**Hand-over note: visit to a toy supplier, palm-sized flying toy**

The customer supplies own-label toys to a large retail chain and renegotiates prices with it every year. They want a caged mini UFO hand drone: a small hovering flyer with no remote control. A child switches it on, launches it from the hand and plays with it by hand movements. It is a cheap toy, so cost decides most questions, and assembly minutes count as much as parts. Plan for 200,000 a year.

What they need:

- It fits the chain's box tray, 125 mm square and 55 mm deep, and weighs no more than 40 g.
- It hovers by itself indoors, for 0.11 h (about six and a half minutes) on a charge.
- It notices a hand 50 mm away and moves off.
- A palm that catches or bats it must not meet the blades. The chain tests to EN 71-1 and EN IEC 62115.
- It survives falls from 1.2 m onto a hard floor.
- It charges from the USB lead that the customer already stocks. The charger is in the lead's USB plug and gives 0.45 A, up to 4.2 V. The other end is a 2.0 x 0.6 mm barrel plug.
- The rotors must not be able to start while it is on charge.
- The shell looks like rose-gold metal. The chain has picked the shade.

We are a plastics moulder with a bench line for small electronics. Two limits apply. Our tool room builds plain two-part moulds with no moving side cores, and our presses do not fill sections less than about 0.8 mm thick.

They will judge us on the unit price and on how many come back in January.

---

**Lift inside a 125 mm tray**

The tray and the 40 g limit set the problem. At 40 g each of four rotors carries 10 g, or 0.098 N. One pair of contra-rotating rotors about 110 mm across would sweep more air. It would hover on about two thirds of the ideal power of four 37 mm rotors, since √(4,300/9,500 mm²) = 0.67. But it needs tilting blades or flaps to steer, with actuators and linkages. Four fixed rotors steer by speed alone, so nothing moves except the rotors and the power switch. I take four.

The shafts stand on a 43 mm square and the propellers are 37 mm across, which leaves 6 mm between neighbouring tips. The cage is 112 mm across and 46 mm high. The tightest place round the blades is between a tip and the screw post on its diagonal, about 1.8 mm. Diagonal rotors turn the same way, so the reaction torques cancel.

Brushless motors would need four three-phase drives, which a cheap toy cannot carry. I use brushed coreless motors, 6 x 15 mm with a 0.8 mm shaft, each switched by one MOSFET. The propeller sits directly on the shaft.

Free speed of 59,000 rpm at 3.7 V gives 0.6 mN·m per ampere. Flat out, a half-full cell gives 3.8 V behind 0.14 Ω, and each motor draws 1.1 A through 0.8 Ω. That leaves 3.8 − 0.62 − 0.88 = 2.3 V to turn against, which is about 36,500 rpm, with 0.6 mN·m left after friction. I estimate 15.5 g of lift a rotor there, less 15 % for the cage, or 53 g in all.

The bought parts apart from screws weigh 16.5 g, and my budget for the whole toy is 33 g. Walls that our presses can fill may bring it to about 37 g, so I size lift at 37 g. The lift is then 1.4 times the weight. At the full 40 g it would be 1.3.

The customer's lead charges to 4.2 V, which means one lithium-polymer cell. I choose 300 mAh at 7.3 g. Its 20C rating gives 6 A against 5 A flat out on a full charge. Charging at 0.45 A is 1.5C, and the cell allows 2C.

**A cage that lets air through and keeps palms out**

A full sphere of 112 mm would not go into a 55 mm tray, and a plain guard ring leaves the blades open to a hand from above. So the cage is a flattened lattice dome over an open frame of rings and spokes. The shells are ABS, which is tough at 1 mm and takes a metallised coat well. At 200,000 a year every plastic piece is injection moulded.

With no side cores, the rim decides where the cage splits. Eight slots run round it. I put the seam at 27.5 mm above the floor, through the slots, so that each half has slots open toward its own edge and they draw straight out. Four screws join the halves on the diagonals. On the other four pads, tongues on the frame rise between guide ribs in the cage, so these pads cannot slip sideways and need no screws.

The lower frame is one moulding: central tub, four motor pods on legs, rings, spokes and sensor seats. Where the mould halves pass each other, at the tub's windows, the pod windows and the sensor seats, the faces lean 3.2° so that they shut without rubbing.

Each motor stands on a ledge in its pod. Three crush ribs reach 0.12 mm into the can's path and keep it from turning. A separate hub cover closes the tub and arms, and its four caps hold the cans down. Its screw bosses lie off the arms' centre lines, mirrored from arm to arm, so a cover turned by a quarter does not seat.

The propellers are polypropylene, which bends in a knock where a stiffer plastic would chip. They are 0.8 mm thick over most of the blade, because that is what fills. A thinner blade would cost less drag, and I accept the loss. The bore is 0.7 mm for the 0.8 mm shaft and 3.4 mm deep, so the shaft's end sets the height. One or two raised pips on blade and cap show which propeller goes where.

**Seeing a hand**

Ranging chips would measure distance, but each costs more than a lamp and a remote-control receiver. I use reflected infrared: 940 nm lamps pulsed on a 38 kHz carrier, and 38 kHz receivers that answer when a hand sends the light back. There are three beams: front, back and down. Two more at the sides would add two lamps, two receivers and four soldered wires, and I leave them out on price.

The front and back lamps sit in black tubes at the rim, dipped 10°. Each lens is 8.3 mm behind a 3.7 mm mouth, so the light from its centre leaves within about 13° of the axis. A closed round seat for a tube would need a side core. I make it a saddle open upward further in and an arch open downward at the rim, and each draws with its own mould half. Two hooks hold the tube's lugs, and its tail drops behind a solid step that takes a push on the mouth.

The front and back receivers hang from the board behind windows in the tub. The downward lamp has its own black tube between board and floor, 24 mm from its receiver, so that hardly any light crosses inside the tub. The downward receiver ends 1.9 mm above the ground, so the feet land first.

**Switch, wires and assembly**

The slide switch has two positions. On, it joins the cell to the regulator. Off, it joins the cell to the charging socket, and resistors hold the motor gates low. The rotors therefore cannot start while the cell charges. By the switch alone, switching on with the lead still plugged in would end the charge and free the rotors. So the board must gain a small transistor, which is not in the model yet. It is to pull the regulator's enable pin low while the lead gives voltage, so that the controller stays dead. A resistor of 1 MΩ keeps the transistor off when there is no lead. With the switch off it takes 4.2 V / 1 MΩ = 4 µA from the cell, which is next to nothing. The switch carries no motor current, so a 0.5 A type is enough. A stalled motor draws 3.7/0.8 = 4.6 A, so the controller reads the total motor current through a shunt and cuts all four when one jams.

Motor leads turn under the can, rise in a chute beside it and run through the hollow arm. The rim lamps' wires lie along the front and back spokes between pegs, and the cover pinches them. All wires are soldered to the board on the bench, with both faces open, because plugs cost money and grams.

The belly tube goes into the frame first, then board and cell as one unit, then the motors and the rim tubes. Cover, four screws, propellers, cage and four more screws follow. All eight screws are 1.4 x 4 mm and go in from below. For repair, the cage comes off with four screws. The propellers must be pulled before the cover lifts, and the cell is soldered and stuck down, so changing it is a bench job.

**Against the brief**

The closer bars, larger cell and transistor named below are not yet in the model that follows. All three hold up its release.

- Tray: met, 112 mm across and 46 mm high, or 48 mm with the larger cell.
- Mass: 33 g budgeted and perhaps 37 g as moulded, or 38.7 g with the larger cell. That leaves 1.3 g for the closer bars and a deeper tub, which are not in this sum, so the 40 g limit is open until the toy is weighed with them.
- Flight time: missed at 37 g as moulded, and met only up to about 35 g, both to be tested. Hover there takes about 4 x 0.55 + 0.1 = 2.3 A, and 85 % of 0.3 Ah then gives 0.11 h. At 37 g the power rises by (37/35)^1.5 = 1.09, hover takes 2.5 A and the cell lasts 0.10 h. The cell must hold at least 0.37 Ah: at 40 g hover takes 4 x 0.55 x (40/35)^1.5 + 0.1 = 2.8 A, and 2.8 x 0.11/0.85 = 0.36 Ah. The lift lost to the closer bars comes on top, so the cell is chosen once that is measured. At 0.37 Ah it adds about 1.7 g and, as the tub is full all round it, 2 mm of thickness (8.5 x 0.37/0.3 = 10.5 mm). Tub, feet and the parts that reach through the floor must grow by as much.
- Unaided hover: to be tested. The lift is an estimate, and the controller's program is separate work.
- Hand at 50 mm: missed at the left, at the right and above, where there is no beam. To be tested in front, behind and below. Each missing beam would take another lamp and receiver, with their soldering. Three pairs weigh 3 x 0.3 = 0.9 g before tubes and wires, out of the 1.3 g left for the closer bars, and the tub has no room for receivers at its sides. Will the customer pay for three more and a new layout of the tub, if the weight allows them, or are front, back and below enough?
- Palm and blades: met for a flat palm, since the tips turn 7 mm inside the rim's outer face. A hard bat, which bends the cage, is to be tested.
- EN 71-1 and EN IEC 62115: missed on fingers, and the rest is to be tested. The rim slots are 7.2 mm high and level with the blades, and the frame's rings leave gaps of 9 to 11 mm. A small fingertip can reach a blade. Closing the gaps would cost lift that I do not have to spare. They must be closed all the same, by closer bars in dome, rim and frame, until the standards' test fingers cannot reach a blade. The lift and flight time this costs are to be measured.
- Falls from 1.2 m: to be tested, first on the lattice and the press-fitted propellers.
- Customer's charging lead: the 2.0 x 0.6 mm socket fits the plug and opens downward. The downward receiver leaves room for a grip about 9 mm across, to be tried with the customer's lead.
- No start on charge: met by the switch while the cell charges. Missed as drawn if a child switches on with the lead still plugged in. The transistor must be added to hold the regulator off, which is to be tried with the customer's lead. The charger finds no cell then, and must still give the 2 V or so that turns the transistor on. If it does not, the rotors can start, and the socket needs a contact that the plug works. Once the lead is pulled out, the toy wakes as if just switched on.
- Rose-gold look: all three shells are coated. The shade is to be matched to the chain's sample.
- Unit price: not costed. Parts must be priced and assembly timed before release, above all the 14 wires soldered to the board.
- Returns in January: not shown. Wear of the motors' brushes and of the cell is to be tested over repeated flights and charges, along with the falls.

design.py (build123d, millimetres) builds the pieces and their assembly, and ends with product, the parts list, where each made piece names the folder of its shop programs. Its other words: bodies: what moves as one, the first standing still; joins: how the copies of a body hold; joints: a tree, each at 0 in the pose drawn; holds_by: the pair that keeps a setting, or hand, or load; stops: copies that meet at the end of a range; cables: drawn only; order: each copy with the way it comes from, and how far; show: about six seconds of the product at work; yearly: how many are made in a year; spec: the ratings, loads, sizes and flows of such a product; turn: leaves its place by turning; drives: what moves each axis; balances: it walks, flies, swims or balances. Part 1 of 2:

FILE: design.py
"""Caged hand-controlled UFO drone: four direct-drive rotors in a metallised ABS lattice, steered by reflected infrared."""
import functools
import math

from build123d import *


# ---- General. The three shells share one datum: the hub's axis, and the floor under the feet.
CAGE_R = 56
PITCH = 43                                     # between neighbouring rotors
ARM_R = PITCH / math.sqrt(2)
DECK = 18.4                                    # top of the frame's spokes, pods and collar; the hub cover sits here
SEAM = 27.5                                    # where the cage halves meet
WALL = 1.0
CRUSH, CRUSH_BACK = 0.12, 0.4                  # how far crush ribs stand into what they grip, and their depth
PLAY = 0.3                                     # round bought parts that the board carries
THIN = 0.95                                    # least wall round bores
STOUT = 1.3                                    # ribs that stand free at the end of the flow
SHUT = 3.2                                     # lean of the edges at which a mould's halves pass and shut on each other
ROOT_R = 0.5                                   # inside corners of the tub
UP = (Align.CENTER, Align.CENTER, Align.MIN)
OUT = (Align.MIN, Align.CENTER)
# Rotors 1 to 4: angle of the arm, hand (+1 anticlockwise from above), angle at which the blades stand
ROTORS = [(45, 1, 46), (135, -1, 122), (225, 1, 108), (315, -1, 177)]

# ---- Upper cage
TOP, HEIGHT = 46.3, 46                         # the dome's apex, and the flat top disc that cuts it off
CROWN_R, CROWN_END = 182, 45                   # the dome's large radius, and how far out it runs
BROW_R, BROW_Z = 55.35, 33                     # top edge of the rim; the dome ends just inside it
RING_Z = 31.7                                  # underside of the upper rim ring
SKIN, DISC_T = 1.1, 1.2
RIB, SPOKE, WINDOW_R = 1.4, 3.3, 0.4
RIB_EDGE = 0.22
DISC_R, STAR_R, STAR_FOOT = 11, 18.5, 36       # top disc, the points of its star, and the angle at which they leave it
CHEVRON_IN, CHEVRON_OUT = 27.8, 38.7           # apexes of the two rows of chevrons
KNOT_R, TIP_R, FORK_R = 37.2, 55.2, 53         # where chevrons meet the spokes, the broad pads and the diagonal ribs
LOBE_R, LOBE_W, NECK_W = 52.8, 7, 2.6          # the feet of the broad and of the diagonal spokes
KEEL_W, KEEL_H = 1.15, 2.2                     # stiffener under each of the eight spokes
FOOT_R, FOOT_W = 54, 3.2                       # the short ribs flare from this radius into the rim ring
DIMPLE_D, DIMPLE_H = 1.9, 0.2                  # one on each broad spoke
PAD_W, SLOT_R = 10, 1.6
SEAM_R = CAGE_R - 0.05
POST_R, POST_D = 53.2, 3.1                     # screw posts behind the diagonal pads
GUIDE_Y, GUIDE_Z = 3.1, 24.9                   # guide ribs behind the other four

# ---- Lower frame
RIM_Z, RIM_W = (23.2, 24.5), 1.3
HOOP_R, HOOP_W, BAR_H = 52, 1.4, 1.4           # thin ring under the rim; depth of it and of the spokes
RINGS_R, RINGS_W, RINGS_Z = (30, 40.6), 1.15, 14.8
BAR_W, WIRE_BAR_W = 2.4, 3
STRUT_W, FORK_W = 3, 5.4
TONGUE_R, TONGUE_W, TONGUE_TOP = 52.85, 4.3, 31
TONGUE_GUSSET = (1.5, 2.5)                     # length and height
PEG_R, PEG_D, PEG_H = 24.2, 2.4, 1.9
CLIP_R, CLIP_D, CLIP_GAP = RINGS_R[0], 1.4, 2.1        # a pair of pegs on each wire spoke grips the sensor's wires
GUSSET = (3, 1.9)                              # length and height of the blend from each motor to its spoke
TUB_R, TUB_Z, TUB_WALL, TUB_EDGE = 16.9, 3.5, 1, 1.4
COLLAR_R = 18.1
BOARD_Z, BOARD_T, BOARD_R = 16, 0.8, 16.6
BOARD_TOP = BOARD_Z + BOARD_T
BOARD_PINS = [(sx * 10.3, sy * 9.2) for sx in (1, -1) for sy in (1, -1)]
BOARD_PIN_D, BOARD_HOLE_D, SLEEVE_D, BOARD_POST_D = 1.2, 1.4, 3.2, 2.1
FLANGE_Z, FLOOR_Z = BOARD_Z - WALL, TUB_Z + TUB_WALL
ARM_W, BLEND_R = 6.2, 5                        # the arms, and their blends into the hub
POD_D, POD_Z = 7.9, 5
LEG_D = 3.9
POD_RIB_L = 2.8                                # crush ribs that keep each can from turning
POD_WINDOW = (3.6, 9, 0.9)                     # width, top, corner radius
CHUTE_W, CHUTE_L = 1.5, 4.3                    # way for the leads beside each can
EYE_W, EYE_Z, EYE_SILL = 5.2, 13.2, 10.2       # receiver windows in the tub
JAMB_W, JAMB_R, JAMB_Z = 1.1, 17.3, 9.2        # a rib on each side of them
VENT, VENT_Y = (6, 1.2), 14                    # the pressure sensor's vents

# ---- Screws: 1.4 x 4 for plastics, all driven from below
SCREW_D, SCREW_L, HEAD_D, HEAD_H = 1.4, 4, 2.7, 1.16
PILOT_D, PILOT_L, CLEAR_D, HEAD_ROOM = 1.1, 3.8, 1.6, 3.1
# Along and across each arm. Neighbouring arms are mirror images, so a cover that is turned by a quarter does not seat
ARM_SCREW = (19.4, -1.05)
SOCKET_D, SOCKET_WALL = 3.1, 0.9               # a walled socket takes each boss of the cover, and keeps the motor's leads in their lane
LANE = 2                                       # how far across the arm that lane lies
RIM_SEAT, LEAD_IN = SEAM - WALL, 0.2

# ---- Hub cover
COVER_TOP, COVER_EDGE, CAP_TOP = 23.3, 21, 23
COVER_DOME_R, COVER_ROUND = 17, 0.7
BOSS_D, CAP_HOLE_D, NOTCH_W = 2.9, 2.6, 2.3
RIDGES_R, RIDGE_W, RIDGE_H = (5.4, 7.4, 9.4, 11.4, 13.4), 1.1, 0.35
BAND_R = (14.9, 15.9)
HUB_OVALS, ARM_OVALS, OVAL = (6.2, 9.2, 12.2), (19, 21.9, 24.8), (4, 2.2)
WIRE_GATE = (5.6, 1.8)
WIRE_D, WIRE_PINCH = 1.1, 1                    # a rib in each gate pinches the sensor's wires on the collar

# ---- Motor: 615 coreless
CAN_D, CAN_L, CAN_Z = 6, 15, 7
SHAFT_D, SHAFT_L = 0.8, 5.3

# ---- Propeller
PROP_D, PROP_Z = 37, 23.9
HUB_D, HUB_H, BLADE_Z = 3.8, 5.2, 2.9
PROP_BORE = 0.7                                # press fit on the 0.8 mm motor shaft, which bottoms in it
# Radius, leading edge, trailing edge, blade angle, thickness. 0.8 is the thinnest blade that fills
BLADE_ROWS = [(0.8, 1.3, -1.3, 25, 1), (4, 1.9, -2.3, 23.5, 0.85), (7, 2.45, -3.25, 21, 0.8), (10, 2.75, -3.75, 18, 0.8),
              (13, 2.75, -3.7, 15, 0.8), (16, 2.45, -3.2, 13, 0.8), (18.7, 1.9, -2.45, 11, 0.8)]
# The aerofoil: parts of the chord from the leading edge, and of the thickness there
FOIL = [(0, 0.3), (0.04, 0.76), (0.13, 0.98), (0.3, 1), (0.55, 1), (0.78, 0.93), (0.9, 0.68), (1, 0.29)]
BLADE_BOW, TIP_ROUND = 0.035, 1.4              # camber of about 5 % of the chord
PIPS, PIP_D, PIP_H, PIP_PITCH = {-1: 1, 1: 2}, 0.9, 0.2, 1.4
BLADE_PIP_R, CAP_PIP_R = 5.5, 2.5

# ---- Rim sensors
MOUTH_R, MOUTH_Z, DIP = 54.2, 19.7, 10
TUBE_L, TUBE_D, TUBE_BACK_D, TUBE_BORE = 12.5, 5.6, 5.1, 3.6
LUG_AT, LUG_D, LUG_SPAN = 8, 1.5, 8.8
HOOK_X, HOOK_Z, HOOK_T = 3.7, 22, 1.2          # a spring hook holds each lug down
STOP_H, STOP_W, STOP_L = 0.6, 2.8, 4           # the tube's tail drops behind a solid step, which takes blows on its mouth
TROUGH_W = 4.4                                 # the spoke in which the tube lies
GRIP_L, TUBE_RIB_L = 2.6, 1                    # the lamp's bore and its crush ribs
HOOK_ROOT = HOOP_R - HOOP_W - 0.3
SEAT_W, SEAT_SPLIT = 7.6, 52.4                 # the seat is a saddle inside this radius and an arch outside it
LED3_D, LED3_L, LED3_LEGS = 3, 5.2, 1.8        # T-1 lamp
LED_FLANGE, RGB_PITCH, RGB_STAGGER, RGB_KINK = 1, 1.27, 0.75, 1.2
LED5_D, LED5_L, LED_PITCH = 5, 8.6, 2.54       # T-1 3/4 lamp

# ---- In the tub
CELL, CELL_STEP = (18, 25, 8.5), 3.5           # size 851825; its taped end is thinner
CELL_GUARD = (10, 2, 4)                        # its protection board, beyond that end: 27 long in all
CELL_Y, CELL_PLAY = 0.3, 0.3                   # the pocket takes a pouch that is 0.5 over size
FENCE_T, FENCE_END = 1.1, 2                    # the pocket's walls, and the y at which those at its sides end
FRONT_STOP_X, BACK_STOP_X = 4.4, 6.2
PAD, PAD_R = (9, 14, 4), 1
DOME_AT, DOME_D, DOME_PITCH, SPACER_L = (-12.4, 3.4), 4.8, 1.7, 5.5     # the belly receiver; its tip stays 1.9 over the feet
BELLY_AT, BELLY_D, BELLY_NOSE, BELLY_BORE = (11.9, 4.9), 5.1, 4.4, 2.6  # the belly emitter and its black tube, across the tub from the receiver
JACK_AT, JACK_D, JACK_NOSE = (-12.8, -3.6), 4.5, 3.6
EYE_Y, EYE_BODY = 14.3, (5.6, 2.6, 5.5)
SWITCH_AT, SWITCH, SWITCH_PITCH = (12.4, -2.3), (3.6, 8.6, 4), 2
KNOB, KNOB_L, THROW = 2, 10, 2                 # the knob stands 1.5 out of the tub's floor
KNOB_OFF = (SWITCH_AT[0], SWITCH_AT[1] - THROW / 2, BOARD_Z - SWITCH[2] / 2)
PIN, PIN_HOLE, PIN_PROUD = 0.5, 0.9, 0.7       # the square legs of the leaded parts, and their plated holes
MOTOR_PADS = [(13.1, 4), (13.1, 1.9)]          # plus and minus, along and across each arm
SENSOR_PAD_Y, PAD_GAP = 11, 2.2
CELL_PADS = [(2, -8.6), (-2, -8.6)]
DRILLS = {"BT1": 1.0}                          # all other plated holes are PIN_HOLE


def polar(r, angle):
    return r * math.cos(math.radians(angle)), r * math.sin(math.radians(angle))


def slope(height, angle=1):
    return height * math.tan(math.radians(angle))


def on_arm(angle, along, across, z=0):
    """A point given along and across the arm at that angle."""
    return tuple(Vector(along, across, z).rotate(Axis.Z, angle))


def in_arm(k, along, across, z=0):
    """The same for the arm of rotor k, mirrored so that across counts toward the y axis."""
    return on_arm(ROTORS[k][0], along, across * (-1) ** k, z)


def hub_outline(inset, reach=ARM_R):
    """The hub with its four arms and their blends, inset from its outer edge."""
    with BuildSketch() as plan:
        Circle(COLLAR_R - inset)
        with PolarLocations(0, 4, 45):
            Rectangle(reach, ARM_W - 2 * inset, align=OUT)
        fillet([v for v in plan.vertices() if math.hypot(v.X, v.Y) < reach and min(abs(v.X), abs(v.Y)) > 1], BLEND_R + inset)
    return plan.sketch


def pip_row(hand):
    return GridLocations(0, PIP_PITCH, 1, PIPS[hand])


def section(*points):
    """A radial section from (radius, height) corners."""
    with BuildSketch(Plane.XZ) as cut:
        Polygon(*points, align=None)
    return cut.sketch


def facing_out(r, angle, z=0):
    """An upright plane at that radius, looking outward."""
    return Plane((*polar(r, angle), z), x_dir=(*polar(1, angle + 90), 0), z_dir=(*polar(1, angle), 0))


def crush_rib(length, lead_in):
    """A sharp rib with its edge on the z axis and its back toward +x; beyond its length the edge slopes back into the wall."""
    with BuildPart() as rib:
        with BuildSketch():
            Polygon((0, 0), (CRUSH_BACK, -CRUSH_BACK), (CRUSH_BACK, CRUSH_BACK), align=None)
        extrude(amount=length + lead_in)
        extrude(section((0, length), (CRUSH_BACK, length + lead_in), (0, length + lead_in)), CRUSH_BACK, both=True, mode=Mode.SUBTRACT)
    return rib.part


def rim_slots(base, way):
    """Outlines of the eight slots between the pads, with rounded corners at base and open toward way (+1 up, -1 down)."""
    half = CAGE_R * math.sin(math.pi / 8 - math.asin(PAD_W / 2 / CAGE_R))
    with BuildSketch(*[facing_out(CAGE_R - 8, 22.5 + 45 * k, base) for k in range(8)]) as slots:
        Polygon(*[(-half + 0.2, 0), (half - 0.2, 0), (half + 0.1, 8 * way), (-half - 0.1, 8 * way)][::way], align=None)
        fillet([v for v in slots.vertices() if abs(v.Y) < 0.01], SLOT_R)
    return slots.sketch


# ---------------------------------------------------------------- upper cage
def dome(depth, inner=0):
    """Five points of the dome's two arcs, depth under its outer face, from the radius inner to the brow."""
    turn = math.asin(CROWN_END / CROWN_R)
    knee = Vector(CROWN_END, TOP - CROWN_R * (1 - math.cos(turn)))
    chord = Vector(BROW_R - 0.15, BROW_Z - 0.15) - knee
    end = 2 * math.atan2(-chord.Y, chord.X) - turn
    small = chord.X / (math.sin(end) - math.sin(turn))
    way = lambda a: Vector(math.sin(a), math.cos(a))
    crown = lambda a: Vector(0, TOP - CROWN_R) + way(a) * (CROWN_R - depth)
    brow = lambda a: knee - way(turn) * small + way(a) * (small - depth)
    first = math.asin(inner / (CROWN_R - depth))
    return crown(first), crown((first + turn) / 2), crown(turn), brow((turn + end) / 2), brow(end)


def dome_band(upper, lower, inner=0):
    """The section between two depths under the dome's outer face."""
    a, b = dome(upper, inner), dome(lower, inner)
    with BuildSketch(Plane.XZ) as band:
        with BuildLine():
            for p in (a, b):
                ThreePointArc(*p[:3])
                ThreePointArc(*p[2:])
            Line(a[0], b[0])
            Line(a[-1], b[-1])
        make_face()
    return band.sketch


def under_dome(depth, *corners):
    """The section under the dome from that depth, closed by further corners that end on the axis."""
    p = dome(depth)
    with BuildSketch(Plane.XZ) as room:
        with BuildLine():
            ThreePointArc(*p[:3])
            ThreePointArc(*p[2:])
            Polyline(p[-1], *corners, p[0])
        make_face()
    return room.sketch


def lattice_windows():
    """The seven windows between a broad spoke and the next diagonal, mirrored and repeated four times."""
    foot, star = Vector(polar(DISC_R, STAR_FOOT)), Vector(STAR_R, 0)
    mid = Vector(polar(1, 22.5))
    root = mid * (star.cross(foot).Z / mid.cross(foot - star).Z)
    inner, outer, beyond = mid * CHEVRON_IN, mid * CHEVRON_OUT, CAGE_R + 6
    knot, tip = Vector(KNOT_R + 1, 0), Vector(TIP_R, 0)
    joint, fork = Vector(polar(KNOT_R, 45)), Vector(polar(FORK_R, 45))
    cells = [(Vector(0, 0), star, foot), (star, knot, inner, root),
             (foot, root, inner, joint, Vector(polar(DISC_R - 1, 45))),
             (knot, tip, outer, inner), (inner, outer, fork, joint),
             (outer, tip, Vector(beyond, 0), mid * beyond), (outer, mid * beyond, Vector(polar(beyond, 45)), fork)]
    with BuildSketch() as plates:
        Circle(DISC_R)
        Rectangle(beyond, SPOKE, align=OUT)
        with Locations((LOBE_R, 0)):
            RectangleRounded(12, LOBE_W, 1.2, align=OUT)
        Rectangle(beyond, RIB + 0.2, rotation=45, align=OUT)
        with Locations(fork):
            Rectangle(12, NECK_W, rotation=45, align=OUT)
        with Locations(Rot(0, 0, 22.5)):
            Polygon((FOOT_R, -RIB / 2), (BROW_R, -FOOT_W / 2), (beyond, -FOOT_W / 2), (beyond, FOOT_W / 2), (BROW_R, FOOT_W / 2), (FOOT_R, RIB / 2), align=None)
    with BuildSketch() as eighth:
        for cell in cells:
            with BuildSketch():
                Polygon(*cell, align=None)
                offset(amount=-RIB / 2, kind=Kind.INTERSECTION)
                add(plates.sketch, mode=Mode.SUBTRACT)
                offset(amount=-WINDOW_R)
                offset(amount=WINDOW_R)
    with BuildSketch() as windows:
        with PolarLocations(0, 4):
            add(eighth.sketch)
            add(mirror(eighth.sketch, Plane.XZ, mode=Mode.PRIVATE))
    return windows.sketch


def window_edge(edge):
    """False for the dome's own meridian, knee and brow, which bound no window."""
    a, b = edge @ 0.2, edge @ 0.8
    return not (abs(a.Y) + abs(b.Y) < 1e-4 or abs(a.Z - b.Z) < 1e-6 and math.hypot(a.X, a.Y) > CROWN_END - 0.01)


@functools.cache
def make_upper_cage():
    pad_in = SEAM_R - SKIN
    with BuildPart() as keel:
        extrude(dome_band(SKIN * 0.8, KEEL_H, DISC_R - 2), KEEL_W / 2, both=True)
    with BuildPart() as inside:
        # a screw post behind each diagonal pad, two guide ribs behind each of the others, keels under the spokes
        with Locations((0, 0, SEAM)), PolarLocations(POST_R, 4, 45):
            Cone(POST_D / 2, POST_D / 2 + slope(10, 0.6), 10, align=UP)
        with BuildSketch(Plane.XY.offset(SEAM)):
            with PolarLocations(POST_R, 4, 45):
                Rectangle(2.5, WALL + 0.3, align=OUT)
            with PolarLocations(pad_in - 1, 4), Locations((0, GUIDE_Y), (0, -GUIDE_Y)):
                Rectangle(1.6, STOUT, align=OUT)
        extrude(amount=9, taper=-0.6)
        with BuildSketch(Plane.XY.offset(GUIDE_Z)):
            with PolarLocations(pad_in - 1.15, 4), Locations((0, GUIDE_Y), (0, -GUIDE_Y)):
                Rectangle(STOUT, STOUT)
        extrude(amount=12, taper=-0.6)
        revolve(under_dome(SKIN * 0.6, (SEAM_R - SKIN / 2, SEAM), (SEAM_R - SKIN / 2, DECK), (0, DECK)), mode=Mode.INTERSECT)
        with PolarLocations(0, 8):
            add(keel.part)
        with Locations((0, 0, HEIGHT - DISC_T)):
            Cylinder(DISC_R - 0.7, DISC_T - 0.3, align=UP)
        with Locations((0, 0, SEAM)), PolarLocations(POST_R, 4, 45):
            Cylinder(PILOT_D / 2, PILOT_L, align=UP, mode=Mode.SUBTRACT)
            Cone(PILOT_D / 2 + LEAD_IN, PILOT_D / 2, LEAD_IN, align=UP, mode=Mode.SUBTRACT)
    with BuildPart() as rim:
        revolve(section((pad_in, SEAM), (SEAM_R, SEAM), (BROW_R, BROW_Z), (BROW_R - 1.3, BROW_Z)))
        extrude(rim_slots(RING_Z, -1), 10, mode=Mode.SUBTRACT)
    with BuildPart() as cage:
        revolve(dome_band(0, SKIN))
        extrude(lattice_windows(), TOP + 1, mode=Mode.SUBTRACT)
        outer = [f for f in cage.faces() if f.geom_type in (GeomType.SPHERE, GeomType.TORUS) and f.normal_at().Z > 0]
        chamfer([e for f in outer for e in f.edges() if window_edge(e)], RIB_EDGE)
        add([rim.part, inside.part])
        with Locations((0, 0, HEIGHT)):
            Cylinder(DISC_R + 1, 1, align=UP, mode=Mode.SUBTRACT)
        ball = (DIMPLE_D ** 2 / 4 + DIMPLE_H ** 2) / (2 * DIMPLE_H)
        with Locations((0, 0, TOP - CROWN_R)), PolarLocations(0, 4):
            with Locations(Rot(0, math.degrees(math.asin(KNOT_R / CROWN_R)), 0) * Pos(0, 0, CROWN_R + ball - DIMPLE_H)):
                Sphere(ball, rotation=(90, 0, 0), mode=Mode.SUBTRACT)
    return cage.part


# ---------------------------------------------------------------- lower frame
def tube_place(side):
    """A rim sensor's mouth; its z looks along the beam, its x along the lugs. side: -1 front, +1 back."""
    out, down = polar(1, DIP)
    return Plane((0, side * MOUTH_R, MOUTH_Z), x_dir=(-side, 0, 0), z_dir=(0, side * out, -down)).location


def tub_radius(z):
    return TUB_R - slope(FLANGE_Z - z)


def tub_body(inset, top):
    """The tub, inset under its outer face, from its floor up to top."""
    with BuildPart() as tub:
        with Locations((0, 0, TUB_Z + inset)):
            Cone(tub_radius(TUB_Z + inset) - inset, tub_radius(top) - inset, top - TUB_Z - inset, align=UP, rotation=(0, 0, 180))
        fillet(tub.edges().sort_by(Axis.Z)[0], TUB_EDGE - inset)
    return tub.part


def arm_channels():
    """The ways for the motor leads along the arms, which pass the walled sockets of the cover's bosses."""
    screws = [in_arm(k, *ARM_SCREW, BOARD_Z) for k in range(4)]
    with BuildPart() as channels:
        with BuildSketch(Plane.XY.offset(BOARD_Z)):
            add(hub_outline(THIN + 0.03, ARM_R - CHUTE_L + 0.4))
        extrude(amount=DECK - BOARD_Z, taper=-1)
        with BuildSketch():
            with PolarLocations(0, 4, 45):
                Rectangle(ARM_R, ARM_W + BLEND_R, align=OUT)
        extrude(amount=DECK, mode=Mode.INTERSECT)
        Cylinder(TUB_R - 0.5, DECK, align=UP, mode=Mode.SUBTRACT)
        with Locations(*screws):
            Cone(SOCKET_D / 2 + SOCKET_WALL + 0.02, SOCKET_D / 2 + SOCKET_WALL - 0.02, DECK - BOARD_Z, align=UP, mode=Mode.SUBTRACT)
            Cone(SOCKET_D / 2 - 0.03, SOCKET_D / 2 + 0.03, DECK - BOARD_Z, align=UP)
    return channels.part


def pod_rooms():
    """The four motor bores with their lead chutes."""
    with BuildPart() as room:
        revolve(section((0, CAN_Z), (CAN_D / 2 + 0.03, CAN_Z), (CAN_D / 2 + 0.135, DECK - 0.3), (CAN_D / 2 + 0.3, DECK), (0, DECK)))
        with BuildSketch(Plane.XY.offset(POD_Z + THIN)):
            with Locations((0.5 - CHUTE_L / 2, 0)):
                SlotOverall(CHUTE_L + 1, CHUTE_W)
        extrude(amount=DECK - POD_Z - THIN, taper=-0.6)
        with Locations((0, 0, 1.6)):
            Cone(0.6, 0.68, CAN_Z - 1.6, align=UP)      # cores the leg
    with BuildPart() as rooms:
        with PolarLocations(ARM_R, 4, 45):
            add(room.part)
        # three crush ribs in each bore, clear of its window and its chute; the can stands on the bore's floor
        for x, first in ((PITCH / 2, 60), (-PITCH / 2, 0)):
            with Locations((x, PITCH / 2, CAN_Z), (x, -PITCH / 2, CAN_Z)), PolarLocations(CAN_D / 2 - CRUSH, 3, first):
                add(crush_rib(POD_RIB_L, 1.5), mode=Mode.SUBTRACT)
    return rooms.part


def tub_openings():
    """What the core cuts out of the tub's wall from above: the two receiver windows, and a shallow relief in the collar over each."""
    sill = tub_radius(EYE_SILL) + 0.01
    lintel = sill + slope(BOARD_Z - EYE_SILL, SHUT)
    with BuildPart() as cuts:
        with BuildSketch(Plane.XY.offset(EYE_SILL)):
            Rectangle(EYE_W - 2 * slope(EYE_Z - EYE_SILL, SHUT), 2 * COLLAR_R)
        extrude(amount=DECK - EYE_SILL, taper=-SHUT)
        revolve(section((0, EYE_SILL), (sill, EYE_SILL), (lintel, BOARD_Z), (lintel + 0.02, DECK), (0, DECK)), mode=Mode.INTERSECT)
    return cuts.part


def tub_room():
    """The room in the tub, less the walls and end stops round the cell and the four posts that carry the board, with all their roots rounded.
    The front stops stand on either side of the receiver."""
    side, end, foot = CELL[0] / 2 + CELL_PLAY + FENCE_T / 2, CELL[1] / 2 + CELL_PLAY, FLOOR_Z - 0.1
    start = min(y for _, y in BOARD_PINS) - FENCE_T / 2
    posts = [Location(at, math.degrees(math.atan2(at[1], at[0]))) for at in BOARD_PINS]
    with BuildPart() as room:
        with Locations((0, 0, FLOOR_Z)):
            Cone(tub_radius(FLOOR_Z) - TUB_WALL, tub_radius(BOARD_Z) - TUB_WALL, BOARD_Z - FLOOR_Z, align=UP, rotation=(0, 0, 180))
        with BuildSketch(Plane.XY.offset(foot)):
            with Locations((0, (start + FENCE_END) / 2)), GridLocations(2 * side, 0, 2, 1):
                SlotOverall(FENCE_END - start, FENCE_T, rotation=90)
            with Locations((0, CELL_Y - end)), GridLocations(2 * FRONT_STOP_X, 0, 2, 1):
                Rectangle(FENCE_T, 4, align=(Align.CENTER, Align.MAX))
        extrude(amount=CELL[2], taper=0.6, mode=Mode.SUBTRACT)
        with BuildSketch(Plane.XY.offset(foot)):
            with Locations((0, CELL_Y + end)), GridLocations(2 * BACK_STOP_X, 0, 2, 1):
                Rectangle(FENCE_T, 3, align=(Align.CENTER, Align.MIN))
        extrude(amount=CELL[2] - CELL_STEP - 1, taper=0.6, mode=Mode.SUBTRACT)
        with BuildSketch(Plane.XY.offset(foot)):
            with Locations(*posts):
                Rectangle(3, FENCE_T + 0.1, align=OUT)
        extrude(amount=BOARD_Z - foot, taper=0.6, mode=Mode.SUBTRACT)
        with Locations((0, 0, foot)), Locations(*posts):
            Cone(BOARD_POST_D / 2, BOARD_POST_D / 2 - 0.12, BOARD_Z - foot, align=UP, mode=Mode.SUBTRACT)
        fillet([e for e in room.edges() if abs((e % 0.5).Z) > 0.9 and abs(e.center().Y) > FENCE_END and not e.is_interior], ROOT_R + 0.05)
        fillet(room.faces().sort_by(Axis.Z)[0].edges(), ROOT_R)
    return room.part


def eye_notches():
    """The collar's flange is cut away over each receiver window; the cavity forms that from below."""
    with BuildPart() as cuts:
        with Locations((0, 0, FLANGE_Z)), PolarLocations(TUB_R - 1, 2, 90):
            Box(3, EYE_W + 0.3, WALL, align=(Align.MIN, Align.CENTER, Align.MIN))
        Cylinder(TUB_R + 0.06, DECK, align=UP, mode=Mode.SUBTRACT)
    return cuts.part


def pod_windows():
    """A window in the outer side of each pod, facing along x; the cavity forms it from below."""
    width, top, corner = POD_WINDOW
    with BuildPart() as cuts:
        with BuildSketch(Plane.XY.offset(POD_Z - 1)):
            with GridLocations(PITCH + LEG_D + 3.3, PITCH, 2, 2):
                Rectangle(3.3, width + 2 * slope(CAN_Z - POD_Z + 1, SHUT))
        extrude(amount=top - POD_Z + 1, taper=SHUT)
        fillet(cuts.edges().group_by(Axis.Z)[-1].filter_by(Axis.X), corner)
    return cuts.part


def rim_counterbores():
    with BuildPart() as bores:
        with Locations((0, 0, FLANGE_Z)), PolarLocations(POST_R, 4, 45):
            Cone(HEAD_ROOM / 2 + 0.11, HEAD_ROOM / 2, RIM_SEAT - FLANGE_Z, align=UP)
    return bores.part


def seat_bores(way):
    """The bores that take the sensor tubes. way +1: the saddles, open upward; -1: the arches, open downward."""
    r = TUBE_D / 2 + (0.05 if way > 0 else 0.1)
    with BuildPart() as bore:
        with BuildSketch(Plane(tube_place(-1)).offset(-TUBE_L)):
            Circle(r)
            with Locations((0, way * r)):
                Rectangle(2 * r, 2 * r)
        extrude(amount=TUBE_L + 2)
        split(bisect_by=facing_out(SEAT_SPLIT, -90, MOUTH_Z).rotated((SHUT, 0, 0)), keep=Keep.BOTTOM if way > 0 else Keep.TOP)
    with BuildPart() as bores:
        with PolarLocations(0, 2):
            add(bore.part)
    return bores.part


def lug_plane():
    """The front tube's upright middle plane, about its lugs. Its x runs along the beam, its y upward."""
    place = Plane(tube_place(-1))
    return Plane(place.from_local_coords((0, 0, -LUG_AT)), x_dir=place.z_dir, z_dir=(-1, 0, 0))


def tube_tail():
    """The lowest point of the front tube's back face."""
    return Plane(tube_place(-1)).from_local_coords((0, -TUBE_BACK_D / 2, -TUBE_L))


def hook_walls():
    """The two drafted slices beside the front tube in which its hooks lie."""
    with BuildPart() as walls:
        with BuildSketch(Plane.XY.offset(DECK - BAR_H)):
            with Locations((0, -HOOK_ROOT)), GridLocations(2 * HOOK_X, 0, 2, 1):
                Rectangle(STOUT + 2 * slope(HOOK_Z - DECK + BAR_H, SHUT), 2 * LUG_AT)
        extrude(amount=SEAM - DECK, taper=SHUT)
    return walls.part


def sensor_cradle():
    """The front sensor's seat under the rim, the trough in which it lies, the two hooks over its lugs and the step behind its tail."""
    under, (rim_low, rim_top), low = DECK - BAR_H, RIM_Z, MOUTH_Z - SEAT_W / 2 + 0.35
    hoop_in, top, tip = HOOP_R - HOOP_W, LUG_D / 2, -1.9
    with BuildPart() as hooks:
        with BuildSketch(lug_plane()):
            # lead-in, seat for the lug, outward stop, and the arm that bends while the tail rides over the step
            Polygon((tip, top + 0.55), (-0.5, top), (0, top - 0.05), (0, top - 0.5), (1, top - 0.5), (1.9, top), (5.2, top),
                    (4.9, top + HOOK_T), (tip, top + HOOK_T), align=None)
            Circle(LUG_D / 2, mode=Mode.SUBTRACT)
        extrude(amount=SEAT_W, both=True)
        with BuildSketch(Plane.YZ):
            Polygon((-HOOP_R + 0.3, under), (-HOOK_ROOT - 0.05, under), (-HOOK_ROOT + 0.05, DECK + 3), (-HOOP_R + 0.35, DECK + 3.5), align=None)
        extrude(amount=SEAT_W, both=True)
        add(hook_walls(), mode=Mode.INTERSECT)
    with BuildPart() as cradle:
        with BuildSketch(facing_out(CAGE_R - 8, -90)):
            Polygon((-SEAT_W / 2, low), (SEAT_W / 2, low), (SEAT_W / 2 + 0.15, rim_top), (-SEAT_W / 2 - 0.15, rim_top), align=None)
            fillet(vertices().group_by(Axis.Y)[0], 3.5)
        extrude(amount=8)
        revolve(section((hoop_in + 0.1, low), (SEAT_SPLIT - 0.1, low), (SEAT_SPLIT + 1.3, DECK), (CAGE_R - 0.1, rim_low), (CAGE_R - RIM_W, rim_top),
                        (CAGE_R - RIM_W - 1.1, rim_top), (hoop_in, DECK + 1), (hoop_in, under)), mode=Mode.INTERSECT)
        with BuildSketch(Plane.YZ):
            Polygon((-RINGS_R[1], under), (-RINGS_R[1], DECK), (-hoop_in - 0.5, DECK), (-hoop_in - 0.5, low + 0.05), align=None)
        extrude(amount=TROUGH_W / 2, both=True)
        with BuildSketch(Plane.YZ):
            face, crest = tube_tail().Y + 0.05, tube_tail().Z + STOP_H
            Polygon((face, DECK - 0.5), (face + STOP_L, DECK - 0.5), (face + STOP_L, DECK), (face + WALL, crest), (face, crest), align=None)
        extrude(amount=STOP_W / 2, both=True)
        # two pegs grip the wires, each on an ear of the spoke
        with Locations((0, -CLIP_R, under)), GridLocations(CLIP_GAP + CLIP_D, 0, 2, 1):
            Cylinder(CLIP_D / 2, BAR_H, align=UP)
            with Locations((0, 0, BAR_H)):
                Cone(CLIP_D / 2, CLIP_D / 2 - 0.1, PEG_H, align=UP)
        add(hooks.part)
    return cradle.part


def motor_pod():
    """One pod about its own axis, with its leg, its lead chute toward -x and the blend into its spoke."""
    with BuildPart() as pod:
        with Locations((0, 0, POD_Z)):
            Cone(POD_D / 2, POD_D / 2 + slope(DECK - POD_Z, 0.6), DECK - POD_Z, align=UP)
        fillet(pod.edges().sort_by(Axis.Z)[0], 0.6)
        with BuildSketch(Plane.XY.offset(POD_Z)):
            with Locations((-(CHUTE_L + THIN) / 2, 0)):
                SlotOverall(CHUTE_L + THIN, CHUTE_W + 2 * THIN)
        extrude(amount=DECK - POD_Z, taper=-0.6)
        Cone(LEG_D / 2 - 0.2, LEG_D / 2 - 0.05, POD_Z, align=UP)
        fillet(pod.edges().sort_by(Axis.Z)[0], 0.4)
        with BuildSketch(Plane.XZ):
            root, (length, height) = POD_D / 2 + 0.3, GUSSET
            with BuildLine():
                edge = Polyline((root + length, DECK), (root + length, DECK - 0.5), (root, DECK - 0.5), (root + 0.05, DECK + height), (root + 0.6, DECK + height))
                SagittaArc(edge @ 1, edge @ 0, -0.4)
            make_face()
        extrude(amount=BAR_W / 2 - 0.2, both=True)
    return pod.part


@functools.cache
def make_lower_frame():
    under, (rim_low, rim_top) = DECK - BAR_H, RIM_Z
    rim_in, hoop_in = CAGE_R - RIM_W, HOOP_R - HOOP_W
    with BuildPart() as rim:
        revolve(section((rim_in, rim_low), (CAGE_R - 0.1, rim_low), (CAGE_R, rim_top), (SEAM_R, SEAM), (SEAM_R - SKIN, SEAM)))
        extrude(rim_slots(rim_top, 1), 10, mode=Mode.SUBTRACT)
        # tongues that rise between the upper cage's guide ribs
        with BuildSketch(Plane.XY.offset(SEAM)):
            with PolarLocations(TONGUE_R + 0.1, 4):
                Rectangle(STOUT, TONGUE_W, align=OUT)
        extrude(amount=TONGUE_TOP - SEAM, taper=1)
        fillet([e for e in rim.edges().group_by(Axis.Z)[-1] if e.length < TONGUE_W / 2], 1.5)
        with BuildSketch(Plane.XY.offset(rim_low)):
            with PolarLocations(TONGUE_R, 4):
                Rectangle(2.35, TONGUE_W + 0.15, align=OUT)
        extrude(amount=SEAM - rim_low, taper=0.6)
    with BuildPart() as struts:
        with BuildSketch(Plane.XY.offset(under)):
            Rectangle(2 * CAGE_R + 2, STRUT_W)
            with PolarLocations(0, 2, 45, 180):
                Rectangle(2 * CAGE_R + 2, FORK_W)
        extrude(amount=rim_top - under, taper=-0.6)
        revolve(section((hoop_in, DECK), (hoop_in, under), (HOOP_R, under), (CAGE_R - 0.1, rim_low), (rim_in, rim_top)), mode=Mode.INTERSECT)
        for side in (1, -1):                            # gussets under the side tongues
            length, height = TONGUE_GUSSET
            corners = [(TONGUE_R, rim_low), (TONGUE_R - slope(height, SHUT), rim_low - height), (TONGUE_R + length, rim_low)]
            extrude(section(*[(side * r, z) for r, z in corners]), STRUT_W / 2, both=True)
    with BuildPart() as posts:
        with Locations((0, 0, DECK)), PolarLocations(POST_R, 4, 45):
            Cone(HEAD_ROOM / 2 + THIN + 0.08, HEAD_ROOM / 2 + THIN - 0.02, SEAM - DECK, align=UP)
        revolve(section((0, DECK), (HOOP_R, DECK), (CAGE_R - 0.6, rim_low), (CAGE_R - 0.6, SEAM), (0, SEAM)), mode=Mode.INTERSECT)
    with BuildPart() as tub:
        add(tub_body(0, FLANGE_Z))
        with BuildSketch(Plane.XY.offset(FLANGE_Z)):
            add(hub_outline(slope(DECK - FLANGE_Z)))
        extrude(amount=DECK - FLANGE_Z, taper=-1)
        with BuildSketch(Plane.XY.offset(JAMB_Z)):
            with GridLocations(EYE_W + JAMB_W + 0.6, 2 * JAMB_R - 1.5, 2, 2):
                Rectangle(JAMB_W, 1.5)
        extrude(amount=FLANGE_Z - JAMB_Z + 0.1, taper=-1)
        add(tub_room(), mode=Mode.SUBTRACT)
        with Locations((0, 0, BOARD_Z)):
            Cone(TUB_R + 0.1, TUB_R + 0.12, DECK - BOARD_Z, align=UP, mode=Mode.SUBTRACT)
        add([tub_openings(), eye_notches()], mode=Mode.SUBTRACT)
        with Locations((0, 0, BOARD_Z)), Locations(*BOARD_PINS):
            Cone(BOARD_PIN_D / 2, BOARD_PIN_D / 2 - 0.12, BOARD_T + 1.2, align=UP)
        with BuildSketch(Plane.XY.offset(TUB_Z)):
            with Locations(DOME_AT):
                Circle(DOME_D / 2 + PLAY)
            with Locations(BELLY_AT):
                Circle(BELLY_NOSE / 2 + 0.08)
            with Locations(JACK_AT):
                Circle(JACK_NOSE / 2 + PLAY)
            with Locations(SWITCH_AT):
                RectangleRounded(KNOB + 2 * PLAY, KNOB + THROW + 2 * PLAY, PLAY)
            with GridLocations(0, 2 * VENT_Y, 1, 2):
                SlotOverall(*VENT)
        extrude(amount=TUB_WALL + 0.6, mode=Mode.SUBTRACT)
    with BuildPart() as frame:
        # two deep rings, the thin hoop and eight spokes
        for r in RINGS_R:
            revolve(section((r - RINGS_W / 2, DECK), (r - RINGS_W / 2 + 0.07, RINGS_Z), (r + RINGS_W / 2 - 0.07, RINGS_Z), (r + RINGS_W / 2, DECK)))
        revolve(section((hoop_in, under), (HOOP_R, under), (HOOP_R, DECK), (hoop_in, DECK)))
        with BuildSketch(Plane.XY.offset(under)):
            with PolarLocations(COLLAR_R - 0.5, 2):
                Rectangle(HOOP_R - COLLAR_R, BAR_W, align=OUT)
            with PolarLocations(COLLAR_R - 0.5, 2, 90):
                Rectangle(RINGS_R[1] - COLLAR_R + 0.5, WIRE_BAR_W, align=OUT)
            with PolarLocations(ARM_R, 4, 45):
                Rectangle(HOOP_R - 0.5 - ARM_R, BAR_W, align=OUT)
        extrude(amount=BAR_H)
        with Locations((0, 0, DECK)), PolarLocations(PEG_R, 2):
            Cone(PEG_D / 2 - 0.03, PEG_D / 2 - 0.12, PEG_H, align=UP)
        with PolarLocations(ARM_R, 4, 45):
            add(motor_pod())
        Cylinder(TUB_R + 0.3, DECK, align=UP, mode=Mode.SUBTRACT)
        add([tub.part, rim.part, struts.part, posts.part])
        with PolarLocations(0, 2):
            add(sensor_cradle())
        add([pod_rooms(), arm_channels(), pod_windows(), rim_counterbores(), seat_bores(1), seat_bores(-1)], mode=Mode.SUBTRACT)
        with Locations(*screw_places()):
            Cylinder(CLEAR_D / 2, 3, mode=Mode.SUBTRACT)
    return frame.part


def screw_places():
    """Where the eight heads bear: four under the arms, four in the rim's posts."""
    return [in_arm(k, *ARM_SCREW, FLANGE_Z) for k in range(4)] + [on_arm(a, POST_R, 0, RIM_SEAT) for a, _, _ in ROTORS]


# ---------------------------------------------------------------- hub cover
def cover_dome(inset, edge=COVER_DOME_R + 0.2):
    """The cover's dome out to the radius edge, inset under its outer face (negative: over it)."""
    rise = COVER_TOP - COVER_EDGE
    radius = (COVER_DOME_R ** 2 + rise ** 2) / (2 * rise)
    height = lambda r: COVER_TOP - radius + math.sqrt((radius - inset) ** 2 - r * r)
    with BuildPart() as hub:
        with BuildSketch(Plane.XZ):
            with BuildLine():
                ThreePointArc((0, height(0)), (edge / 2, height(edge / 2)), (edge, height(edge)))
                Polyline((edge, height(edge)), (edge + 0.05, DECK), (0, DECK), (0, height(0)))
            make_face()
        revolve()
    return hub.part


def cover_room():
    """The hollow under the hub, arms and caps of the cover, and the gates for the sensor wires."""
    with BuildPart() as room:
        with BuildSketch(Plane.XY.offset(DECK)):
            add(hub_outline(WALL + 0.05))
        extrude(amount=COVER_EDGE - WALL - DECK)
        add(cover_dome(WALL, COVER_DOME_R - 0.5))
        with Locations((0, 0, DECK)):
            with PolarLocations(ARM_R, 4, 45):
                Cone(CAN_D / 2 + 0.12, CAN_D / 2 + 0.05, CAN_Z + CAN_L - DECK, align=UP)
        with BuildSketch(Plane.XY.offset(DECK)):
            Rectangle(WIRE_GATE[0] + slope(WIRE_GATE[1], SHUT), 2 * COLLAR_R + 2)
        extrude(amount=WIRE_GATE[1], taper=SHUT)
        with Locations((0, 0, DECK + WIRE_PINCH)), PolarLocations(COLLAR_R - 0.6, 2, 90):
            Box(WALL, WIRE_GATE[0] + 0.4, WIRE_GATE[1], align=UP, mode=Mode.SUBTRACT)
    return room.part


def cap_notches():
    """Three notches in the shoulder of each motor cap."""
    with BuildPart() as notches:
        with BuildSketch(Plane.XY.offset(COVER_EDGE)):
            with PolarLocations(ARM_R, 4, 45), PolarLocations(CAN_D / 2 + 0.35, 3, -90, 270):
                Rectangle(2 - 2 * slope(1, SHUT), NOTCH_W - 2 * slope(1, SHUT))
        extrude(amount=3, taper=-SHUT)
    return notches.part


def oval(r):
    """Four oval ridges at that radius, one on each diagonal."""
    with BuildSketch(Plane.XY.offset(COVER_EDGE)) as ovals:
        with PolarLocations(r, 4, 45):
            SlotOverall(*OVAL, rotation=90)
            SlotOverall(OVAL[0] - 1.4, OVAL[1] - 1.4, rotation=90, mode=Mode.SUBTRACT)
    return ovals.sketch


@functools.cache
def make_hub_cover():
    screws = [in_arm(k, *ARM_SCREW) for k in range(4)]
    with BuildPart() as cap:
        with Locations((0, 0, DECK)):
            Cone(POD_D / 2 + 0.14, POD_D / 2 + 0.06, CAP_TOP - DECK, align=UP)
        fillet(cap.edges().sort_by(Axis.Z)[-1], 0.6)
    with BuildPart() as inside:
        # sleeves that hold the board down on its pins, and in each arm a screw boss that is tied to the wall
        with Locations((0, 0, BOARD_TOP)), Locations(*BOARD_PINS):
            Cone(SLEEVE_D / 2, SLEEVE_D / 2 + 0.07, COVER_TOP - BOARD_TOP, align=UP)
        add(cover_dome(WALL / 2).fuse(Cylinder(COVER_DOME_R, DECK + 1, align=UP, mode=Mode.PRIVATE)), mode=Mode.INTERSECT)
        with Locations((0, 0, BOARD_TOP)), Locations(*BOARD_PINS):
            Cone(BOARD_PIN_D / 2 + 0.15, BOARD_PIN_D / 2 + 0.05, 3, align=UP, mode=Mode.SUBTRACT)
        with Locations((0, 0, BOARD_Z)), Locations(*screws):
            Cone(BOSS_D / 2 - 0.03, BOSS_D / 2 + 0.05, COVER_EDGE - 0.6 - BOARD_Z, align=UP)
        with Locations(*[Location(in_arm(k, ARM_SCREW[0], ARM_SCREW[1] - 1.2, DECK), ROTORS[k][0]) for k in range(4)]):
            Box(BOSS_D - 0.4, 1, COVER_EDGE - 0.9 - DECK, align=UP)
    with BuildPart() as ridges:
        # a band near the edge, concentric arcs between the arms, and a row of ovals along each diagonal
        with BuildSketch(Plane.XY.offset(COVER_EDGE)):
            Circle(BAND_R[1])
            Circle(BAND_R[0], mode=Mode.SUBTRACT)
            for r in RIDGES_R:
                half = 45 - math.degrees(math.asin((OVAL[0] / 2 + 1.2) / r))
                with PolarLocations(0, 4):
                    SlotArc(Edge.make_circle(r, start_angle=-half, end_angle=half), RIDGE_W)
        extrude(amount=4)
        for r in HUB_OVALS:
            extrude(oval(r), 4)
        add(cover_dome(-RIDGE_H), mode=Mode.INTERSECT)
    with BuildPart() as cover:
        with BuildSketch(Plane.XY.offset(DECK)):
            add(hub_outline(0))
        extrude(amount=COVER_EDGE - DECK)
        draft([f for f in cover.faces() if abs(f.normal_at().Z) < 0.5], Plane.XY.offset(DECK), 1.5)
        fillet(cover.edges().group_by(Axis.Z)[-1], COVER_ROUND)
        add([cover_dome(0), ridges.part])
        with PolarLocations(ARM_R, 4, 45):
            add(cap.part)
        for arm, hand, _ in ROTORS:
            with Locations(Location(on_arm(arm, ARM_R - CAP_PIP_R, 0, CAP_TOP), arm)), pip_row(hand):
                Cylinder(PIP_D / 2, PIP_H, align=UP)
        extrude(Sketch([f for r in ARM_OVALS for f in oval(r).faces()]), RIDGE_H)
        with BuildSketch(Plane.XZ):
            with Locations((0, DECK)):
                Trapezoid(WIRE_GATE[0] + 2 * WALL + 0.1, WIRE_GATE[1] + THIN, 88, align=(Align.CENTER, Align.MIN))
            fillet(vertices().group_by(Axis.Y)[-1], 0.5)
        extrude(amount=COLLAR_R + 0.6, both=True)       # hoods over the sensor wires
        add(cover_room(), mode=Mode.SUBTRACT)
        add(inside.part)
        with Locations((0, 0, BOARD_Z)), Locations(*screws):
            Cylinder(PILOT_D / 2, PILOT_L, align=UP, mode=Mode.SUBTRACT)
            Cone(PILOT_D / 2 + LEAD_IN, PILOT_D / 2, LEAD_IN, align=UP, mode=Mode.SUBTRACT)
        add(cap_notches(), mode=Mode.SUBTRACT)
        with BuildSketch(Plane.XY.offset(COVER_EDGE)):
            Circle(LED5_D / 2 + PLAY)
            with PolarLocations(ARM_R, 4, 45):
                Circle(CAP_HOLE_D / 2)
        extrude(amount=4, mode=Mode.SUBTRACT)
    return cover.part


# ---------------------------------------------------------------- propellers and sensor tubes
def mean_face(y, angle):
    """Height of the blade's cambered mean face, y ahead of its middle line."""
    return BLADE_Z + slope(y, angle) - BLADE_BOW * y * y


def blade_sections(hand):
    """The aerofoils, with a rounded nose and a fine trailing edge. hand: +1 turns anticlockwise."""
    sections = []
    for r, lead, trail, angle, thick in BLADE_ROWS:
        stations = [(lead + (trail - lead) * along, thick * part / 2) for along, part in FOIL]
        with BuildSketch(Plane.YZ.offset(r)) as cut:
            with BuildLine():
                a, b = [Spline(*[(hand * y, mean_face(y, angle) + way * half) for y, half in stations]) for way in (1, -1)]
                Line(a @ 0, b @ 0)
                Line(a @ 1, b @ 1)
            make_face()
        sections.append(cut.sketch.face())
    return sections


def propeller(hand):
    _, lead, trail, _, _ = BLADE_ROWS[-1]
    with BuildPart() as blade:
        loft(blade_sections(hand))
        with BuildSketch():
            # the tip's rounded corners
            Polygon((0, 7 * hand), (0, -9 * hand), (PROP_D / 2, hand * (trail + 0.1)), (PROP_D / 2, hand * (lead - 0.1)), align=None)
            fillet(vertices().group_by(Axis.X)[-1], TIP_ROUND)
        extrude(amount=HUB_H, mode=Mode.INTERSECT)
        with Locations(Location((BLADE_PIP_R, 0, BLADE_Z), 90)), pip_row(hand):
            Cylinder(PIP_D / 2, BLADE_ROWS[1][4] / 2 + 2 * PIP_H, align=UP)
    with BuildPart() as prop:
        with BuildSketch(Plane.XZ):
            Polygon((0, 0), (HUB_D / 2 - 0.1, 0), (HUB_D / 2, BLADE_Z), (HUB_D / 2 - 0.04, HUB_H), (0, HUB_H), align=None)
            fillet(vertices().sort_by_distance((HUB_D / 2, HUB_H))[0], 1.1)
        revolve()
        with PolarLocations(0, 2):
            add(blade.part)
        Cylinder(PROP_BORE / 2, CAN_Z + CAN_L + SHAFT_L - PROP_Z, align=UP, mode=Mode.SUBTRACT)
        Cone(PROP_BORE / 2 + 0.3, PROP_BORE / 2, 0.4, align=UP, mode=Mode.SUBTRACT)
    return prop.part


@functools.cache
def make_propeller_ccw():
    return propeller(1)


@functools.cache
def make_propeller_cw():
    return propeller(-1)


@functools.cache
def make_sensor_tube():
    """The mouth lies at the origin, and the beam leaves along +z. Crush ribs grip a T-1 lamp, whose flange stops on the back face."""
    with BuildPart() as tube:
        revolve(section((TUBE_BORE / 2 + 0.05, 0), (TUBE_D / 2 - 0.2, 0), (TUBE_D / 2, -0.3), (TUBE_D / 2, -3.2), (TUBE_D / 2 + 0.05, -LUG_AT),
                        (TUBE_BACK_D / 2 + 0.08, -LUG_AT - 0.8), (TUBE_BACK_D / 2, -TUBE_L), (LED3_D / 2 + 0.25, -TUBE_L), (LED3_D / 2 + 0.08, -TUBE_L + 0.3),
                        (LED3_D / 2 + 0.05, GRIP_L - TUBE_L), (TUBE_BORE / 2 - 0.03, -LUG_AT)))
        with Locations(Location((0, 0, GRIP_L - TUBE_L), (180, 0, 0))), PolarLocations(LED3_D / 2 - CRUSH, 3, 90):
            add(crush_rib(TUBE_RIB_L, 0.8))
        with PolarLocations(0, 2), Locations((TUBE_D / 2 - 0.5, 0, -LUG_AT)):
            Cylinder(LUG_D / 2, (LUG_SPAN - TUBE_D) / 2 + 0.5, rotation=(0, 90, 0), align=UP)
    return tube.part

def make_belly_tube():
    """Shuts the belly emitter's light out of the tub. Its shoulder stands on the tub's floor at z = 0, and the board closes its upper end."""
    length, bore = BOARD_Z - FLOOR_Z - 0.05, LED3_D / 2 + 0.08
    with BuildPart() as tube:
        revolve(section((BELLY_BORE / 2, -TUB_WALL), (BELLY_NOSE / 2 - 0.2, -TUB_WALL), (BELLY_NOSE / 2, 0.3 - TUB_WALL), (BELLY_NOSE / 2, 0),
                        (BELLY_D / 2 - 0.12, 0), (BELLY_D / 2, length), (bore + 0.3, length), (bore + 0.05, length - 0.3), (bore, length - LED3_L)))
    return tube.part


# ---------------------------------------------------------------- board and pad
def legs(centre, pitch, count, angle=0):
    """The places of a row of legs."""
    return [tuple(Vector(centre) + Vector(polar((k - (count - 1) / 2) * pitch, angle)))[:2] for k in range(count)]


RGB_LEGS = [(x, RGB_STAGGER * (-1) ** k) for k, (x, _) in enumerate(legs((0, 0), RGB_PITCH, 4))]
# The board's plated holes, pad 1 first, by the reference of the part or the pair of wires that goes in.
# U5 and U6 hang legs up, so leg 1 (OUT) is on the right for one who faces the lens: at +x in front, at -x at the back
HOLES = {"D1": RGB_LEGS, "D2": legs(BELLY_AT, LED_PITCH, 2, 90), "J1": legs(JACK_AT, LED_PITCH, 2, 90),
         "D3": legs((0, -SENSOR_PAD_Y), PAD_GAP, 2, 180), "D4": legs((0, SENSOR_PAD_Y), PAD_GAP, 2, 180),
         "U5": legs((0, -EYE_Y), LED_PITCH, 3, 180), "U6": legs((0, EYE_Y), LED_PITCH, 3), "U7": legs(DOME_AT, DOME_PITCH, 3, 270),
         "SW1": legs(SWITCH_AT, SWITCH_PITCH, 3, 90), "BT1": CELL_PADS,
         **{f"M{k + 1}": [in_arm(k, *pad)[:2] for pad in MOTOR_PADS] for k in range(4)}}


def make_main_board():
    with BuildPart() as board:
        with BuildSketch():
            Circle(BOARD_R)
            with Locations(*BOARD_PINS):
                Circle(BOARD_HOLE_D / 2, mode=Mode.SUBTRACT)
            for name, places in HOLES.items():
                with Locations(*places):
                    Circle(DRILLS.get(name, PIN_HOLE) / 2, mode=Mode.SUBTRACT)
        extrude(amount=BOARD_T)
    return board.part


def make_cell_pad():
    """Drawn at its free thickness; the board squeezes it by a quarter."""
    with BuildPart() as pad:
        with BuildSketch():
            RectangleRounded(*PAD[:2], PAD_R)
        extrude(amount=PAD[2])
    return pad.part


# ---------------------------------------------------------------- bought parts
def make_motor_can():
    """Drawn steel can with the front bush and its central magnet, and the end cap with the brushes and the back bush."""
    r, bore = CAN_D / 2, SHAFT_D / 2 + 0.02
    with BuildPart() as can:
        revolve(section((0, 0), (r - 0.3, 0), (r, 0.3), (r, CAN_L - 0.3), (r - 0.3, CAN_L), (0.9, CAN_L), (0.9, CAN_L + 0.7), (bore, CAN_L + 0.7),
                        (bore, 4.2), (1.95, 4.2), (1.95, CAN_L - 1), (r - 0.35, CAN_L - 1), (r - 0.35, 2), (bore, 2), (bore, 0.8), (0, 0.8)))
    return can.part


def make_motor_rotor():
    """Shaft, commutator disc and the self-supporting cup coil."""
    r = SHAFT_D / 2
    with BuildPart() as rotor:
        revolve(section((0, 0.85), (r, 0.85), (r, 2.1), (0.8, 2.1), (0.8, 3.2), (2.5, 3.2), (2.5, CAN_L - 1.5), (2.1, CAN_L - 1.5), (2.1, 4), (r, 4),
                        (r, CAN_L + SHAFT_L - 0.1), (r - 0.1, CAN_L + SHAFT_L), (0, CAN_L + SHAFT_L)))
    return rotor.part


def bullet(d, length, flange):
    """The body of a leaded lamp or receiver that looks along +z from its base at z = 0."""
    with BuildPart() as body:
        with BuildSketch(Plane.XZ):
            with BuildLine():
                Polyline((0, length), (0, 0), (d / 2, 0), (d / 2, length - d / 2))
                RadiusArc((d / 2, length - d / 2), (0, length), -d / 2)
            make_face()
        revolve()
        if flange:
            Cylinder(d / 2 + 0.4, LED_FLANGE, align=UP)
    return body.part


def lamp(d, length, leg, flange=True, pitch=LED_PITCH, count=2):
    """The same with a row of straight legs."""
    with BuildPart() as led:
        add(bullet(d, length, flange))
        with Locations((0, 0, -leg)), Locations(*legs((0, 0), pitch, count)):
            Box(PIN, PIN, leg, align=UP)
    return led.part


def make_status_lamp():
    """Its four legs are kinked to either side in turn, and it stands on the kinks."""
    half, tip = PIN / 2, -RGB_KINK - BOARD_T - PIN_PROUD
    with BuildPart() as led:
        add(bullet(LED5_D, LED5_L, True))
        for x, y in RGB_LEGS:
            with BuildSketch(Plane.YZ.offset(x)):
                Polygon((-half, 0), (y - half, -RGB_KINK), (y - half, tip), (y + half, tip), (y + half, -RGB_KINK), (half, 0), align=None)
            extrude(amount=half, both=True)
    return led.part


def make_belly_emitter():
    return lamp(LED3_D, LED3_L, BOARD_T + PIN_PROUD, flange=False)


def make_belly_receiver():
    return lamp(DOME_D, LED5_L, SPACER_L + BOARD_T + PIN_PROUD, flange=False, pitch=DOME_PITCH, count=3)


def make_receiver_spacer():
    """Sets the belly receiver's height, and leads a blow on it into the board, past its legs."""
    with BuildPart() as spacer:
        with BuildSketch():
            Circle(DOME_D / 2)
            with Locations(*legs((0, 0), DOME_PITCH, 3, 90)):
                Rectangle(PIN + 0.1, PIN + 0.1, mode=Mode.SUBTRACT)
        extrude(amount=SPACER_L)
    return spacer.part


def make_rim_emitter():
    return lamp(LED3_D, LED3_L, LED3_LEGS)


def board_legs(pitch, count, angle=0):
    """Legs that pass up through the board from its underside at z = 0."""
    with BuildPart() as pins:
        with Locations(*legs((0, 0), pitch, count, angle)):
            Box(PIN, PIN, BOARD_T + PIN_PROUD, align=UP)
    return pins.part


def make_receiver():
    """Hangs under the board and looks along -y."""
    with BuildPart() as eye:
        with Locations((0, 0, -EYE_BODY[2])):
            Box(*EYE_BODY, align=UP)
        chamfer(eye.edges().filter_by(Axis.Z).group_by(Axis.Y)[0], 0.5)
        with Locations((0, 0.3 - EYE_BODY[1] / 2, EYE_Z - BOARD_Z)):
            Sphere(1.6)
        add(board_legs(LED_PITCH, 3))
    return eye.part


def make_charging_socket():
    """Hangs under the board; takes the 2.0 x 0.6 barrel plug of the USB charging lead from below."""
    depth = BOARD_Z - TUB_Z
    with BuildPart() as jack:
        revolve(section((0, 0), (JACK_D / 2, 0), (JACK_D / 2, TUB_WALL + 0.7 - depth), (JACK_NOSE / 2, TUB_WALL + 0.7 - depth), (JACK_NOSE / 2, -depth),
                        (1.05, -depth), (1.05, 8.5 - depth), (0.3, 8.5 - depth), (0.3, 1 - depth), (0, 1 - depth)))
        add(board_legs(LED_PITCH, 2, 90))
    return jack.part


def make_switch_body():
    """Hangs under the board with its knob downward."""
    with BuildPart() as switch:
        with Locations((0, 0, -SWITCH[2])):
            Box(*SWITCH, align=UP)
            Box(KNOB + 0.1, KNOB + THROW, SWITCH[2] / 2, align=UP, mode=Mode.SUBTRACT)
        with Locations((0, 0, -SWITCH[2] / 2)):
            Box(KNOB + 0.7, KNOB + THROW + 2, 1.6, mode=Mode.SUBTRACT)
        add(board_legs(SWITCH_PITCH, 3, 90))
    return switch.part


def make_switch_knob():
    length = SWITCH[2] / 2 + KNOB_L
    with BuildPart() as knob:
        Box(KNOB + 0.6, KNOB + 1.6, 1.5)
        with Locations((0, 0, -length)):
            Box(KNOB, KNOB, length, align=UP)
    return knob.part


def make_cell():
    with BuildPart() as cell:
        with BuildSketch():
            RectangleRounded(*CELL[:2], 2)
        extrude(amount=CELL[2])
        fillet(cell.edges().filter_by(Plane.XY), 1.2)
        with Locations((0, CELL[1] / 2, CELL[2])):
            Box(CELL[0], 2 * CELL_STEP, 2 * CELL_STEP, mode=Mode.SUBTRACT)
        with BuildSketch(Plane.XY.offset(CELL[2] - CELL_STEP - CELL_GUARD[2])):
            with Locations((0, CELL[1] / 2)):
                RectangleRounded(CELL_GUARD[0], 2 * CELL_GUARD[1], 1)
        extrude(amount=CELL_GUARD[2])
    return cell.part


def make_screw():
    with BuildPart() as screw:
        revolve(section((0, -SCREW_L), (0.15, -SCREW_L), (SCREW_D / 2, 0.8 * SCREW_D - SCREW_L), (SCREW_D / 2, 0), (HEAD_D / 2, 0),
                        (HEAD_D / 2, 0.67), (0.95, HEAD_H), (0, HEAD_H)))
        with Locations((0, 0, HEAD_H)), PolarLocations(0, 2, 0, 180):
            Box(1.5, 0.35, 1.4, mode=Mode.SUBTRACT)
    return screw.part


def rotor_place(k, z):
    arm, _, blades = ROTORS[k]
    return Location((*polar(ARM_R, arm), z), blades)
